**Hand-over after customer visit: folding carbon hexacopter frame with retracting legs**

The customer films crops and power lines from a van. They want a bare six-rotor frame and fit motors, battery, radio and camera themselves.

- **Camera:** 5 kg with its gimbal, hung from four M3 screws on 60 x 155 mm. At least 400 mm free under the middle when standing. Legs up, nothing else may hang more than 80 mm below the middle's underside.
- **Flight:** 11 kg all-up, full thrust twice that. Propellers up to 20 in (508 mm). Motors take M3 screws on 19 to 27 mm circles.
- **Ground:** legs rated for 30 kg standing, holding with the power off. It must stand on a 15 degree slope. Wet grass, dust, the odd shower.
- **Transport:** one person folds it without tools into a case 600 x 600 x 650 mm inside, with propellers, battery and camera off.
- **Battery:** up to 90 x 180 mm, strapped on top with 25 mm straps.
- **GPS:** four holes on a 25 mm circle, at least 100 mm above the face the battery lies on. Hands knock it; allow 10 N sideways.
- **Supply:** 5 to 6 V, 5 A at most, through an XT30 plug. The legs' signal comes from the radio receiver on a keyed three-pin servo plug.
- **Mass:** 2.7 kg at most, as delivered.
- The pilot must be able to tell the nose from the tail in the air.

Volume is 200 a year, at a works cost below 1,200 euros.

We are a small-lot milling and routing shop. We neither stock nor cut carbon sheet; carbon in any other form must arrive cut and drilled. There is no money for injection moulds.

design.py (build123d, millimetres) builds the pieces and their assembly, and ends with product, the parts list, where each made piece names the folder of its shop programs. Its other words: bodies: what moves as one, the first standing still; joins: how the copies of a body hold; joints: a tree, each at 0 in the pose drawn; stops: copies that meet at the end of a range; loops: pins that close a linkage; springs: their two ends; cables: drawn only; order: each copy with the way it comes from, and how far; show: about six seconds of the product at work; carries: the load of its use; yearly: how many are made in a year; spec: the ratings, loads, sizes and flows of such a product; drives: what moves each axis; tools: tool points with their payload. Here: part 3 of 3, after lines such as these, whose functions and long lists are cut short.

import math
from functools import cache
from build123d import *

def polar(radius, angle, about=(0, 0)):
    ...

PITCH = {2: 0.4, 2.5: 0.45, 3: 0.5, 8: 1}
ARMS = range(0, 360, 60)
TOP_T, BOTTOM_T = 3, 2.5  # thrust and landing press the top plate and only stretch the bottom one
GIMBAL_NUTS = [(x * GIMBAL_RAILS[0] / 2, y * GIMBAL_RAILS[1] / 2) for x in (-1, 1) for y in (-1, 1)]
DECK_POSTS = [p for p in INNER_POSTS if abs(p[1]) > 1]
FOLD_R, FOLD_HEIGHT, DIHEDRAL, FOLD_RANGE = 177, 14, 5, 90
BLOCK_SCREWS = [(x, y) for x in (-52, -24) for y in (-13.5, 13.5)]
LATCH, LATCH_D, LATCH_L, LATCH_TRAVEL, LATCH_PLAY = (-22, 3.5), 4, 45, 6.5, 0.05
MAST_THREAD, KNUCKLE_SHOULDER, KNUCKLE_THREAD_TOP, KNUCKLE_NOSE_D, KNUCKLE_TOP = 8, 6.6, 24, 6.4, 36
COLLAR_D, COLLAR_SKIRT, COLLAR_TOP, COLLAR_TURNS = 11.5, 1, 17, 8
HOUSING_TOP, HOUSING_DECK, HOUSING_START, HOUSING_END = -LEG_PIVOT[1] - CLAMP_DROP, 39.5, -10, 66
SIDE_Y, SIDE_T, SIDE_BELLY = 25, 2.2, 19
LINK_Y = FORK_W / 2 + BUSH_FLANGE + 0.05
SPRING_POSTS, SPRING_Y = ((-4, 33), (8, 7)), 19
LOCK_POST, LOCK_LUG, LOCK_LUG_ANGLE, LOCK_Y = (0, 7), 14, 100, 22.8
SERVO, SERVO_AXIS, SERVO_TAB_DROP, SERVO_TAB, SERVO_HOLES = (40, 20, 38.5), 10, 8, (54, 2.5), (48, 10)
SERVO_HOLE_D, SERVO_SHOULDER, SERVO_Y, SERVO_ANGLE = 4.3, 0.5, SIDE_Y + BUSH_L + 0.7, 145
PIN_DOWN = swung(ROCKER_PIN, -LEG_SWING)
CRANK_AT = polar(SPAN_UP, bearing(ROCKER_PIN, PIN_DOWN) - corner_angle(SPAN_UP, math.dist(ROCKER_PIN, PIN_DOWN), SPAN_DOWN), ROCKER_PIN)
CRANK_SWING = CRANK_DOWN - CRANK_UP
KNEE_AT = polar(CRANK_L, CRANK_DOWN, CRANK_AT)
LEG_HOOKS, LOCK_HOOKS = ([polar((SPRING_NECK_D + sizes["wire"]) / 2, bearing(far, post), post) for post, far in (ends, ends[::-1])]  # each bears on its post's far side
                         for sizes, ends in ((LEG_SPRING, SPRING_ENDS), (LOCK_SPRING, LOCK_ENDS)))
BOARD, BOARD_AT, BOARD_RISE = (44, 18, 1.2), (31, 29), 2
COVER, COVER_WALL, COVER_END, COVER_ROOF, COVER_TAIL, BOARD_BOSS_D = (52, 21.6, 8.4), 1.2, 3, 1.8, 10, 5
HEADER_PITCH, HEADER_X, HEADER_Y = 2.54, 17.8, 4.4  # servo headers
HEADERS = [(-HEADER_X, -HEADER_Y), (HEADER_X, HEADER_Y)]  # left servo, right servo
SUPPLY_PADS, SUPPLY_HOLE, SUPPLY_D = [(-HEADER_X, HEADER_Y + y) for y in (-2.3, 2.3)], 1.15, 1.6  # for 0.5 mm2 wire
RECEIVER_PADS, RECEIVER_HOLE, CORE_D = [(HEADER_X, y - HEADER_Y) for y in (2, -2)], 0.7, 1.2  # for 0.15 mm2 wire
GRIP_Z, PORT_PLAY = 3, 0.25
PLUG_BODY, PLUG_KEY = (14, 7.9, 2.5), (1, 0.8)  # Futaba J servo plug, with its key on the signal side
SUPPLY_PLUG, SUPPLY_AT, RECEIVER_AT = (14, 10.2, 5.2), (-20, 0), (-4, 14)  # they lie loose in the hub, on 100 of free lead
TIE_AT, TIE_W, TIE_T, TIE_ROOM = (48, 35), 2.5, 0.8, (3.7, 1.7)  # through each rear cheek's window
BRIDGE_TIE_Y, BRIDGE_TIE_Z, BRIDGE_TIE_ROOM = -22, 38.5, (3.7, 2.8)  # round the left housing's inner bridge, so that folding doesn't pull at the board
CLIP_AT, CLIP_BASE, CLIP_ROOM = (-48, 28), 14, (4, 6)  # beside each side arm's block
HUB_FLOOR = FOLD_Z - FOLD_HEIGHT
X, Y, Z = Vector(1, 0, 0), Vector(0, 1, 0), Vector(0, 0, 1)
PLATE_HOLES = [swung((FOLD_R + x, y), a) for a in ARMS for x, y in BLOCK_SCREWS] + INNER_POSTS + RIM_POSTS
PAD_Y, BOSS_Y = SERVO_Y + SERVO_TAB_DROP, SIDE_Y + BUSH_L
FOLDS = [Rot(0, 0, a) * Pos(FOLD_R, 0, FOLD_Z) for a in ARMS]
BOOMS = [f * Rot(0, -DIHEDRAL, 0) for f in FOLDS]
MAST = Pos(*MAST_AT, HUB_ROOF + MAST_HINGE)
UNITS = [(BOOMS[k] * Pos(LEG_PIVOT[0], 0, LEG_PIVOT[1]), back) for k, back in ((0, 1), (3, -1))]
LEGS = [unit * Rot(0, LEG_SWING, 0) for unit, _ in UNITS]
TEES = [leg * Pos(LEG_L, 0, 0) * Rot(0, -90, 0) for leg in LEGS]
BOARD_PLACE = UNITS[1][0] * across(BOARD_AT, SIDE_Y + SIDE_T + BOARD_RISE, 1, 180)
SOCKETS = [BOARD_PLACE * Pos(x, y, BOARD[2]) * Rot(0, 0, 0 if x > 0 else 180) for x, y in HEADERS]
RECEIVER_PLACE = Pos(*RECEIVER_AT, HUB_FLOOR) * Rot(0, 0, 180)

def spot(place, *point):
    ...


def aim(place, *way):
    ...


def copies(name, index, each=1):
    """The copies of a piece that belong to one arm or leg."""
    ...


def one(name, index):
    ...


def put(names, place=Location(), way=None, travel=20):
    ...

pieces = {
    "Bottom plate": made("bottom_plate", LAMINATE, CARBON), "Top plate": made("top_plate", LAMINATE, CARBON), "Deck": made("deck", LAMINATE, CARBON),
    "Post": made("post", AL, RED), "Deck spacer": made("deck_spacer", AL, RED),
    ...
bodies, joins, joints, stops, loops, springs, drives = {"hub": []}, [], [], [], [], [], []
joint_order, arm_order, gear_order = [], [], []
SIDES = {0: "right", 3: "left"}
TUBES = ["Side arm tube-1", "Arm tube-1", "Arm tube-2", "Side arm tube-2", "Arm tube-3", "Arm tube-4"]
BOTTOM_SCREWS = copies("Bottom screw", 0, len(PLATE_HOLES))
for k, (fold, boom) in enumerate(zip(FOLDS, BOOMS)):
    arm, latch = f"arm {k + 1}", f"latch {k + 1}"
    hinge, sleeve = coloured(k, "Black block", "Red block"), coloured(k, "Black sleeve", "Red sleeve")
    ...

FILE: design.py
for n, ((k, side), (unit, back), leg, foot) in enumerate(zip(SIDES.items(), UNITS, LEGS, TEES)):
    arm, frame, crank_body, leg_body = f"arm {k + 1}", f"{side.capitalize()} housing-1", f"{side} crank", f"{side} leg"
    own, pair = (lambda name: one(name, n)), (lambda name: copies(name, n, 2))
    rear, front, lift = (0, back, 0), (0, -back, 0), aim(unit, 0, -1, 0)
    ends, rocker_posts = ((0, -1, 0), (0, 1, 0)), [own("Rocker post"), own("Lock post")]
    pressed = [*map(own, ("Stop dowel", "Idler bush", "Drive bush", "Anchor post")), *pair("Leg bush"), *pair("Clamp dowel")]
    bodies[arm] += [frame, *pressed, *pair("Clamp saddle"), *pair("Clamp cap"), *copies("Clamp screw", n, 4), own("Servo case"), *copies("Servo screw", n, 4), own("Leg spring"), own("Cable tie")]
    bodies[crank_body] = [*map(own, ("Servo output", "Drive crank", "Horn screw", "Idler crank", "Idler sleeve", "Idler screw", "Knee bar")), *pair("Knee screw")]
    bodies[leg_body] = [*map(own, ("Rocker", "Leg pin", "Leg clip", "Rocker screw", "Lock spring", "Strut", "Strut pin", "Tee", "Tee screw", "Skid", "Skid screw")), *rocker_posts,
                        *[c for name in ("Link sleeve", "Link screw", "Tee nut", "Skid plug", "Foam sleeve") for c in pair(name)]]
    joins += [*[[p, frame, "press"] for p in pressed], *[[p, own("Rocker"), "press"] for p in (*rocker_posts, own("Strut pin"))], [own("Leg clip"), own("Leg pin"), "snap"],
              [own("Cable tie"), frame, "tie"], [own("Cable clamp"), "Bottom plate-1", "glue"],
              *[[p, TUBES[k], "clamp"] for p in pair("Clamp saddle") + pair("Clamp cap")],
              [own("Rocker"), own("Strut"), "clamp"], [own("Tee"), own("Strut"), "clamp"], [own("Tee"), own("Skid"), "clamp"],
              *[[p, own("Skid"), "press"] for p in pair("Skid plug") + pair("Foam sleeve")]]
    joints += [
        {"name": f"{side} servo", "type": "hinge", "on": arm, "moves": crank_body, "at": spot(unit, CRANK_AT[0], 0, CRANK_AT[1]), "axis": aim(unit, 0, 1, 0), "range": [0, CRANK_SWING],
         "after": {f"fold {k + 1}": 0}, "lifted": True},  # the gear works with its arm spread
        {"name": leg_body, "type": "hinge", "on": arm, "moves": leg_body, "at": spot(unit, 0, 0, 0), "axis": lift}]
    stops += [{"joint": f"{side} servo", "at": 0, "between": [own("Drive crank"), own("Stop dowel")]}, {"joint": f"{side} servo", "at": CRANK_SWING, "between": [own("Drive crank"), frame]}]
    drives.append({"joint": f"{side} servo", "by": [own("Servo case"), own("Servo output")], "rated": 0.75, "peak": 2.25, "speed": 420})  # at 6 V; rated is a third of the stall torque
    front_link, rear_link = f"{side} front link", f"{side} rear link"
    for name, owners, hooks, y in (("Leg spring", (arm, leg_body), LEG_HOOKS, -SPRING_Y), ("Lock spring", (leg_body, rear_link), LOCK_HOOKS, LOCK_Y)):
        springs.append({"copy": own(name), **{end: [body, spot(unit, x, back * y, z)] for end, body, (x, z) in zip(("from", "to"), owners, hooks)}})
    for j, (name, link, lug_posts, way) in enumerate(((front_link, own("Link"), [], -back), (rear_link, own("Lock link"), [own("Lug post")], back))):
        eyes = copies("Link bush", 2 * n + j, 2)
        bodies[name] = [link, *eyes, *lug_posts]
        joins += [[p, link, "press"] for p in eyes + lug_posts]
        joints.append({"name": name, "type": "hinge", "on": crank_body, "moves": name, "at": spot(unit, KNEE_AT[0], way * LINK_Y, KNEE_AT[1]), "axis": lift})
        loops.append({"between": [name, leg_body], "at": spot(unit, PIN_DOWN[0], way * LINK_Y, PIN_DOWN[1]), "axis": lift})
        gear_order.append({"group": name, "steps": [put(link), put(eyes, unit, (0, -way, 0), 6), *[put(p, unit, rear, 10) for p in lug_posts]]})
    inside = lambda names, way: {"put": names, "path": [aim(unit, 0, way, 0), aim(unit, 0, 0, -40)]}
    gear_order += [
        {"group": f"{side} rocker", "steps": [put(own("Rocker")), *[put(p, unit, way, 10) for p, way in zip(rocker_posts, (front, rear))]]},
        {"group": f"{side} gear", "steps": [
            put(frame), *[put(b, unit, way, 30) for b, way in zip(pair("Leg bush"), ends)], put(own("Idler bush"), unit, rear, 70), put(own("Drive bush"), unit, rear),
            put(own("Stop dowel"), unit, rear), put(own("Anchor post"), unit, front, 25), put(pair("Clamp dowel"), unit, (0, 0, 1), 10), inside([own("Drive crank")], -12 * back),
            put([own("Servo case"), own("Servo output")], unit, rear, 25), inside([own("Horn screw")], -18 * back),
            put(copies("Servo screw", n, 4), unit, rear, 45),
            put(f"@{side} rocker", leg, (1, 0, 0), 40), put(own("Leg pin"), unit, rear, 55), put(own("Leg clip"), unit, (-1, 0, 0)),
            put(own("Strut"), leg, (1, 0, 0), 45), put(own("Strut pin"), unit, front, 45), put(own("Rocker screw"), leg, (0, 1, 0), 30),
            put(f"@{rear_link}", unit, (0, 0, -1), 40), put(own("Knee bar"), unit, front, 60), put(f"@{front_link}", unit, front),
            put(own("Idler crank"), unit, front) | {"turn": {"at": spot(unit, KNEE_AT[0], 0, KNEE_AT[1]), "axis": aim(unit, 0, 1, 0), "angle": 70}},
            put(own("Idler sleeve"), unit, front), put(own("Idler screw"), unit, front),
            *[put(c, unit, way, 30) for name in ("Knee screw", "Link sleeve", "Link screw") for c, way in zip(pair(name), ends)],
            put(own("Leg spring"), unit, front), put(own("Lock spring"), unit, rear),
            put(own("Tee"), leg, (1, 0, 0), 40), put(own("Tee screw"), foot, (1, 0, 0), 35),
            put(own("Skid"), foot, (0, 1, 0), 280), put(own("Skid screw"), foot, (1, 0, 0), 35), put(pair("Tee nut"), foot, (-1, 0, 0), 10),
            *[put(c, foot, way, travel) for name, travel in (("Skid plug", 15), ("Foam sleeve", 120)) for c, way in zip(pair(name), ends)],
            put(pair("Clamp saddle"), unit, (0, 0, 1), 35)]},
        put(f"@{side} gear", unit, (0, 0, -1), 40), put(pair("Clamp cap"), unit, (0, 0, 1)), put(copies("Clamp screw", n, 4), unit, (0, 0, 1), 35)]

HEADER_COPIES, PLUG_COPIES = copies("Header", 0, len(HEADERS)), copies("Servo plug", 0, len(HEADERS))
bodies["arm 4"] += ["Control board-1", "Board cover-1", *copies("Board screw", 0, 2), *HEADER_COPIES, *PLUG_COPIES, "Bridge tie-1"]
bodies["mast"], bodies["collar"] = ["Mast knuckle-1", "Mast rod-1", "Mast disc-1"], ["Mast collar-1"]
joins += [*[[h, "Control board-1", "solder"] for h in HEADER_COPIES],
          *[[p, h, "press"] for p, h in zip(PLUG_COPIES, HEADER_COPIES)],  # the plugs' sprung contacts grip the pins, and pull off by hand
          ["Mast pin-1", "Mast base-1", "press"], ["Mast rod-1", "Mast knuckle-1", "glue"], ["Mast disc-1", "Mast rod-1", "glue"],
          ["Bridge tie-1", "Left housing-1", "tie"], *[[p, "Bottom plate-1", "press"] for p in copies("Gimbal nut", 0, len(GIMBAL_NUTS))],
          ["Supply plug-1", "Bottom plate-1", "rests"], ["Receiver plug-1", "Bottom plate-1", "rests"]]  # on free leads, until the aircraft's supply and receiver are fitted
joints += [
    {"name": "mast", "type": "hinge", "on": "hub", "moves": "mast", "at": spot(MAST, 0, 0, 0), "axis": [-1, 0, 0], "range": [0, 90],
     "after": {"collar": 360 * COLLAR_TURNS}, "holds_by": ["Mast collar-1", "Mast base-1"]},
    # The collar leaves its thread after 19 turns and then slides up the rod, captive under the disc
    {"name": "collar", "type": "screw", "on": "mast", "moves": "collar", "at": spot(MAST, 0, 0, 0), "axis": [0, 0, 1], "pitch": PITCH[MAST_THREAD],
     "range": [0, 360 * (KNUCKLE_TOP + 2 * COLLAR_SKIRT) / PITCH[MAST_THREAD]], "comes_out": True}]
stops += [{"joint": "mast", "at": at, "between": ["Mast knuckle-1", "Mast base-1"]} for at in (0, 90)] + [{"joint": "collar", "at": 0, "between": ["Mast collar-1", "Mast base-1"]}]

UP, DOWN = {"way": (0, 0, 1)}, {"way": (0, 0, -1)}
order = [
    put("Bottom plate-1"), put(copies("Gimbal nut", 0, len(GIMBAL_NUTS)), **UP), *joint_order,
    *[step for k, post_screw in enumerate(BOTTOM_SCREWS[len(ARMS) * len(BLOCK_SCREWS):]) for step in (put(one("Post", k), **UP), put(post_screw, **DOWN))],
    put(["Supply plug-1", "Receiver plug-1", *copies("Cable clamp", 0, 2)], **UP, travel=50),
    {"group": "top", "steps": [put("Top plate-1"), put("Mast base-1", **UP), put(copies("Mast screw", 0, 4), **UP, travel=35), put(copies("Mast nut", 0, 4), **DOWN)]},
    put("@top", **UP), put(copies("Top screw", 0, len(PLATE_HOLES) - len(DECK_POSTS)), **UP, travel=35), put(copies("Deck spacer", 0, 4), **UP), put("Deck-1", **UP),
    put(copies("Deck screw", 0, 4), **UP, travel=40), put("Mast knuckle-1", **UP), put("Mast pin-1", way=(1, 0, 0)), put("Mast collar-1", **UP, travel=45),
    put("Mast rod-1", **UP), put("Mast disc-1", **UP), *arm_order, *gear_order,
    {"group": "board", "steps": [put("Control board-1"), put(HEADER_COPIES, BOARD_PLACE, (0, 0, 1), 8)]},
    put("@board", BOARD_PLACE, (0, 0, 1)), put("Board cover-1", BOARD_PLACE, (0, 0, 1)), put(copies("Board screw", 0, 2), BOARD_PLACE, (0, 0, 1)),
    *[put(plug, socket, (1, 0, 0), 12) for plug, socket in zip(PLUG_COPIES, SOCKETS)], {"put": [*copies("Cable tie", 0, 2), "Bridge tie-1"], "in_place": "tied"}]


def lead(colours, d, start, *runs, first_pitch=HEADER_PITCH):
    """A flat lead, core by core, through stations (body, place, point, direction). It lies level wherever it can."""
    side, cores = Vector(aim(start[1], 0, 1, 0)), [[] for _ in colours]
    for n, (body, place, point, way) in enumerate((start, *runs)):
        along = Vector(aim(place, *way)).normalized()
        if n:
            level = along.cross(Z) if abs(along.Z) < 0.9 else side - along * side.dot(along)
            side = level.normalized() * math.copysign(1, level.dot(side))
        for k, core in enumerate(cores):
            at = Vector(spot(place, *point)) + side * (k - (len(cores) - 1) / 2) * (d if n else first_pitch)
            core.append([body, [round(v, 2) for v in at], [round(v, 4) for v in along]])
    return [{"d": d, "finish": f"{colour} plastic", "through": core} for colour, core in zip(colours, cores)]


def from_plug(k):
    return "arm 4", SOCKETS[k], (4 + PLUG_BODY[0], 0, PLUG_BODY[2] / 2), (1, 0, 0)


def round_fold(k, back, layer):
    """Along the back of a sleeve, round the fold in a slack loop, and through the clamp inside the hub."""
    arm, y, z = f"arm {k + 1}", back * CLIP_AT[1], -8 - 2 * layer
    return [(arm, BOOMS[k], (26, back * 23, z), (-1, 0, 0)), ("hub", FOLDS[k], (-4, back * 34, z + 4), (-1, 0, 0)),
            *[("hub", FOLDS[k], (CLIP_AT[0] + x, y, z), (-1, 0, 0)) for x in (6, -4)]]


def through_tie(k, back):
    """Along the outside of a rear cheek, and wide of its inner end."""
    y = SIDE_Y + SIDE_T + TIE_ROOM[0] / 2
    stations = [(TIE_AT[0] + 4, y, TIE_AT[1]), (TIE_AT[0] - 4, y, TIE_AT[1]), (HOUSING_START, y + 3, TIE_AT[1] + 4)]
    return [(f"arm {k + 1}", UNITS[k > 0][0], (x, back * y, z), (-1, 0, 0)) for x, y, z in stations]


def into_servo(k, back):
    """Round the servo's outer tab, and into its case at the shaft's end."""
    (x, z), (dx, dz), arm, unit = polar(-SERVO_AXIS, SERVO_ANGLE, CRANK_AT), polar(1, SERVO_ANGLE), f"arm {k + 1}", UNITS[k > 0][0]
    return [(arm, unit, (x + 10, back * (PAD_Y + 13), z + 4), (0, back, -1)), (arm, unit, (x, back * (SERVO_Y + SERVO[2] - 6), z), (dx, 0, dz))]


def under_sleeve(layer):
    """Across the left housing's inner end, and through the tie on its bridge."""
    x, z = HOUSING_START - BRIDGE_TIE_ROOM[0] / 2, BRIDGE_TIE_Z + (0.5 - layer) * BRIDGE_TIE_ROOM[1] / 2
    return [("arm 4", UNITS[1][0], point, (0, -1, 0)) for point in ((x - 3, 2, z - 5.5), (x, BRIDGE_TIE_Y + 3, z), (x, BRIDGE_TIE_Y - 2, z))]


def from_pads(pads, grip):
    """Off a pair of solder pads, and out through the cover's slot."""
    (x, y), pitch = pads[0], pads[1][1] - pads[0][1]
    way = math.copysign(1, x)
    return [("arm 4", BOARD_PLACE, (x, y + pitch / 2, BOARD[2]), (way, 0, 1)),
            *[("arm 4", BOARD_PLACE, (way * reach, y + pitch / 2, GRIP_Z), (way, 0, 0)) for reach in (COVER[0] / 2 - COVER_END, grip)]]


def backward(stations):
    return [(body, place, point, tuple(-v for v in way)) for body, place, point, way in stations[::-1]]


RIGHT, LEFT, HUB = UNITS[0][0], UNITS[1][0], Pos(0, 0, HUB_FLOOR)
SERVO_CORES = ("brown", "red", "orange")

# Rails: 5 to 6 V, 5 A from the aircraft's current-limited step-down module through the XT30 plug to the pads J4; 3.3 V, 20 mA from U2 for the controller.
# Right servo, 2.3 A at stall: J2, switched by Q2 and sensed by R2. Left servo: J1, Q1 and R1. Each servo holds its own driver and potentiometer.
# Gear switch: the receiver's pulse and ground, soldered to the pads J3; that lead has no red core, so the two supplies stay apart.
cables = [
    *lead(SERVO_CORES, CORE_D, from_plug(0), ("arm 4", LEFT, (72, 24, 24), (-0.1, -1, 0)), ("arm 4", LEFT, (69.5, -24, 22), (0, -1, -0.2)), *into_servo(3, -1)),
    *lead(SERVO_CORES, CORE_D, from_plug(1), *under_sleeve(0), *round_fold(3, -1, 0), ("hub", HUB, (0, CLIP_AT[1], 1.5), (1, 0, 0)),
          *backward(through_tie(0, 1) + round_fold(0, 1, 0)), ("arm 1", RIGHT, (64, 36, 24), (0.5, 0.5, -1)), *into_servo(0, 1)),
    *lead(("white", "black"), CORE_D, *from_pads(RECEIVER_PADS, COVER[0] / 2 + 8), *under_sleeve(1), *round_fold(3, -1, 1),
          ("hub", RECEIVER_PLACE, (4 + PLUG_BODY[0], 0, PLUG_BODY[2] / 2), (-1, 0, 0)), first_pitch=math.dist(*RECEIVER_PADS)),
    *lead(("black", "red"), SUPPLY_D, *from_pads(SUPPLY_PADS, COVER[0] / 2 + COVER_TAIL),
          ("arm 4", LEFT, (73, 24, 34), (-0.1, -1, 0)), ("arm 4", LEFT, (70, -24, 35), (0, -1, 0)), ("arm 4", LEFT, (63, -31.5, 35), (-1, 0, 0)),
          *through_tie(3, -1), *round_fold(3, -1, 2), ("hub", HUB, (*SUPPLY_AT, SUPPLY_PLUG[2] / 2), (1, 0, 0)), first_pitch=math.dist(*SUPPLY_PADS))]

SERVOS, LATCHES = [f"{side} servo" for side in SIDES.values()], [f"latch {k + 1}" for k in range(len(ARMS))]
HINGES = [f"fold {k + 1}" for k in range(len(ARMS))]
product = {
    "name": "Folding carbon hexacopter frame with servo-retracted T-legs",
    "yearly": 200,
    "pieces": pieces, "bodies": bodies, "joins": joins, "joints": joints, "stops": stops, "loops": loops, "springs": springs, "drives": drives, "cables": cables, "order": order,
    "tools": [{"on": "Bottom plate-1", "at": [0, 0, HUB_FLOOR - BOTTOM_T], "payload_kg": 5}],
    "carries": [{"on": ["Top plate-1"], "newtons": 275}],  # 30 kg on the gear, less the frame itself
    "show": [
        {"move": dict.fromkeys(SERVOS, CRANK_SWING) | dict.fromkeys(HINGES, 0), "seconds": 1.5},
        {"move": dict.fromkeys(LATCHES, LATCH_TRAVEL) | {"collar": 360 * COLLAR_TURNS}, "seconds": 0.5},
        {"move": dict.fromkeys(HINGES, FOLD_RANGE) | {"mast": 90}, "seconds": 1.5},
        {"move": dict.fromkeys(HINGES, 0) | {"mast": 0}, "seconds": 1.5},
        {"move": dict.fromkeys(LATCHES, 0) | {"collar": 0}, "seconds": 0.5},
        {"move": dict.fromkeys(SERVOS + HINGES, 0), "seconds": 1.5}],
    "spec": {"grams": 2400, "volts": 6, "watts": 28},
}
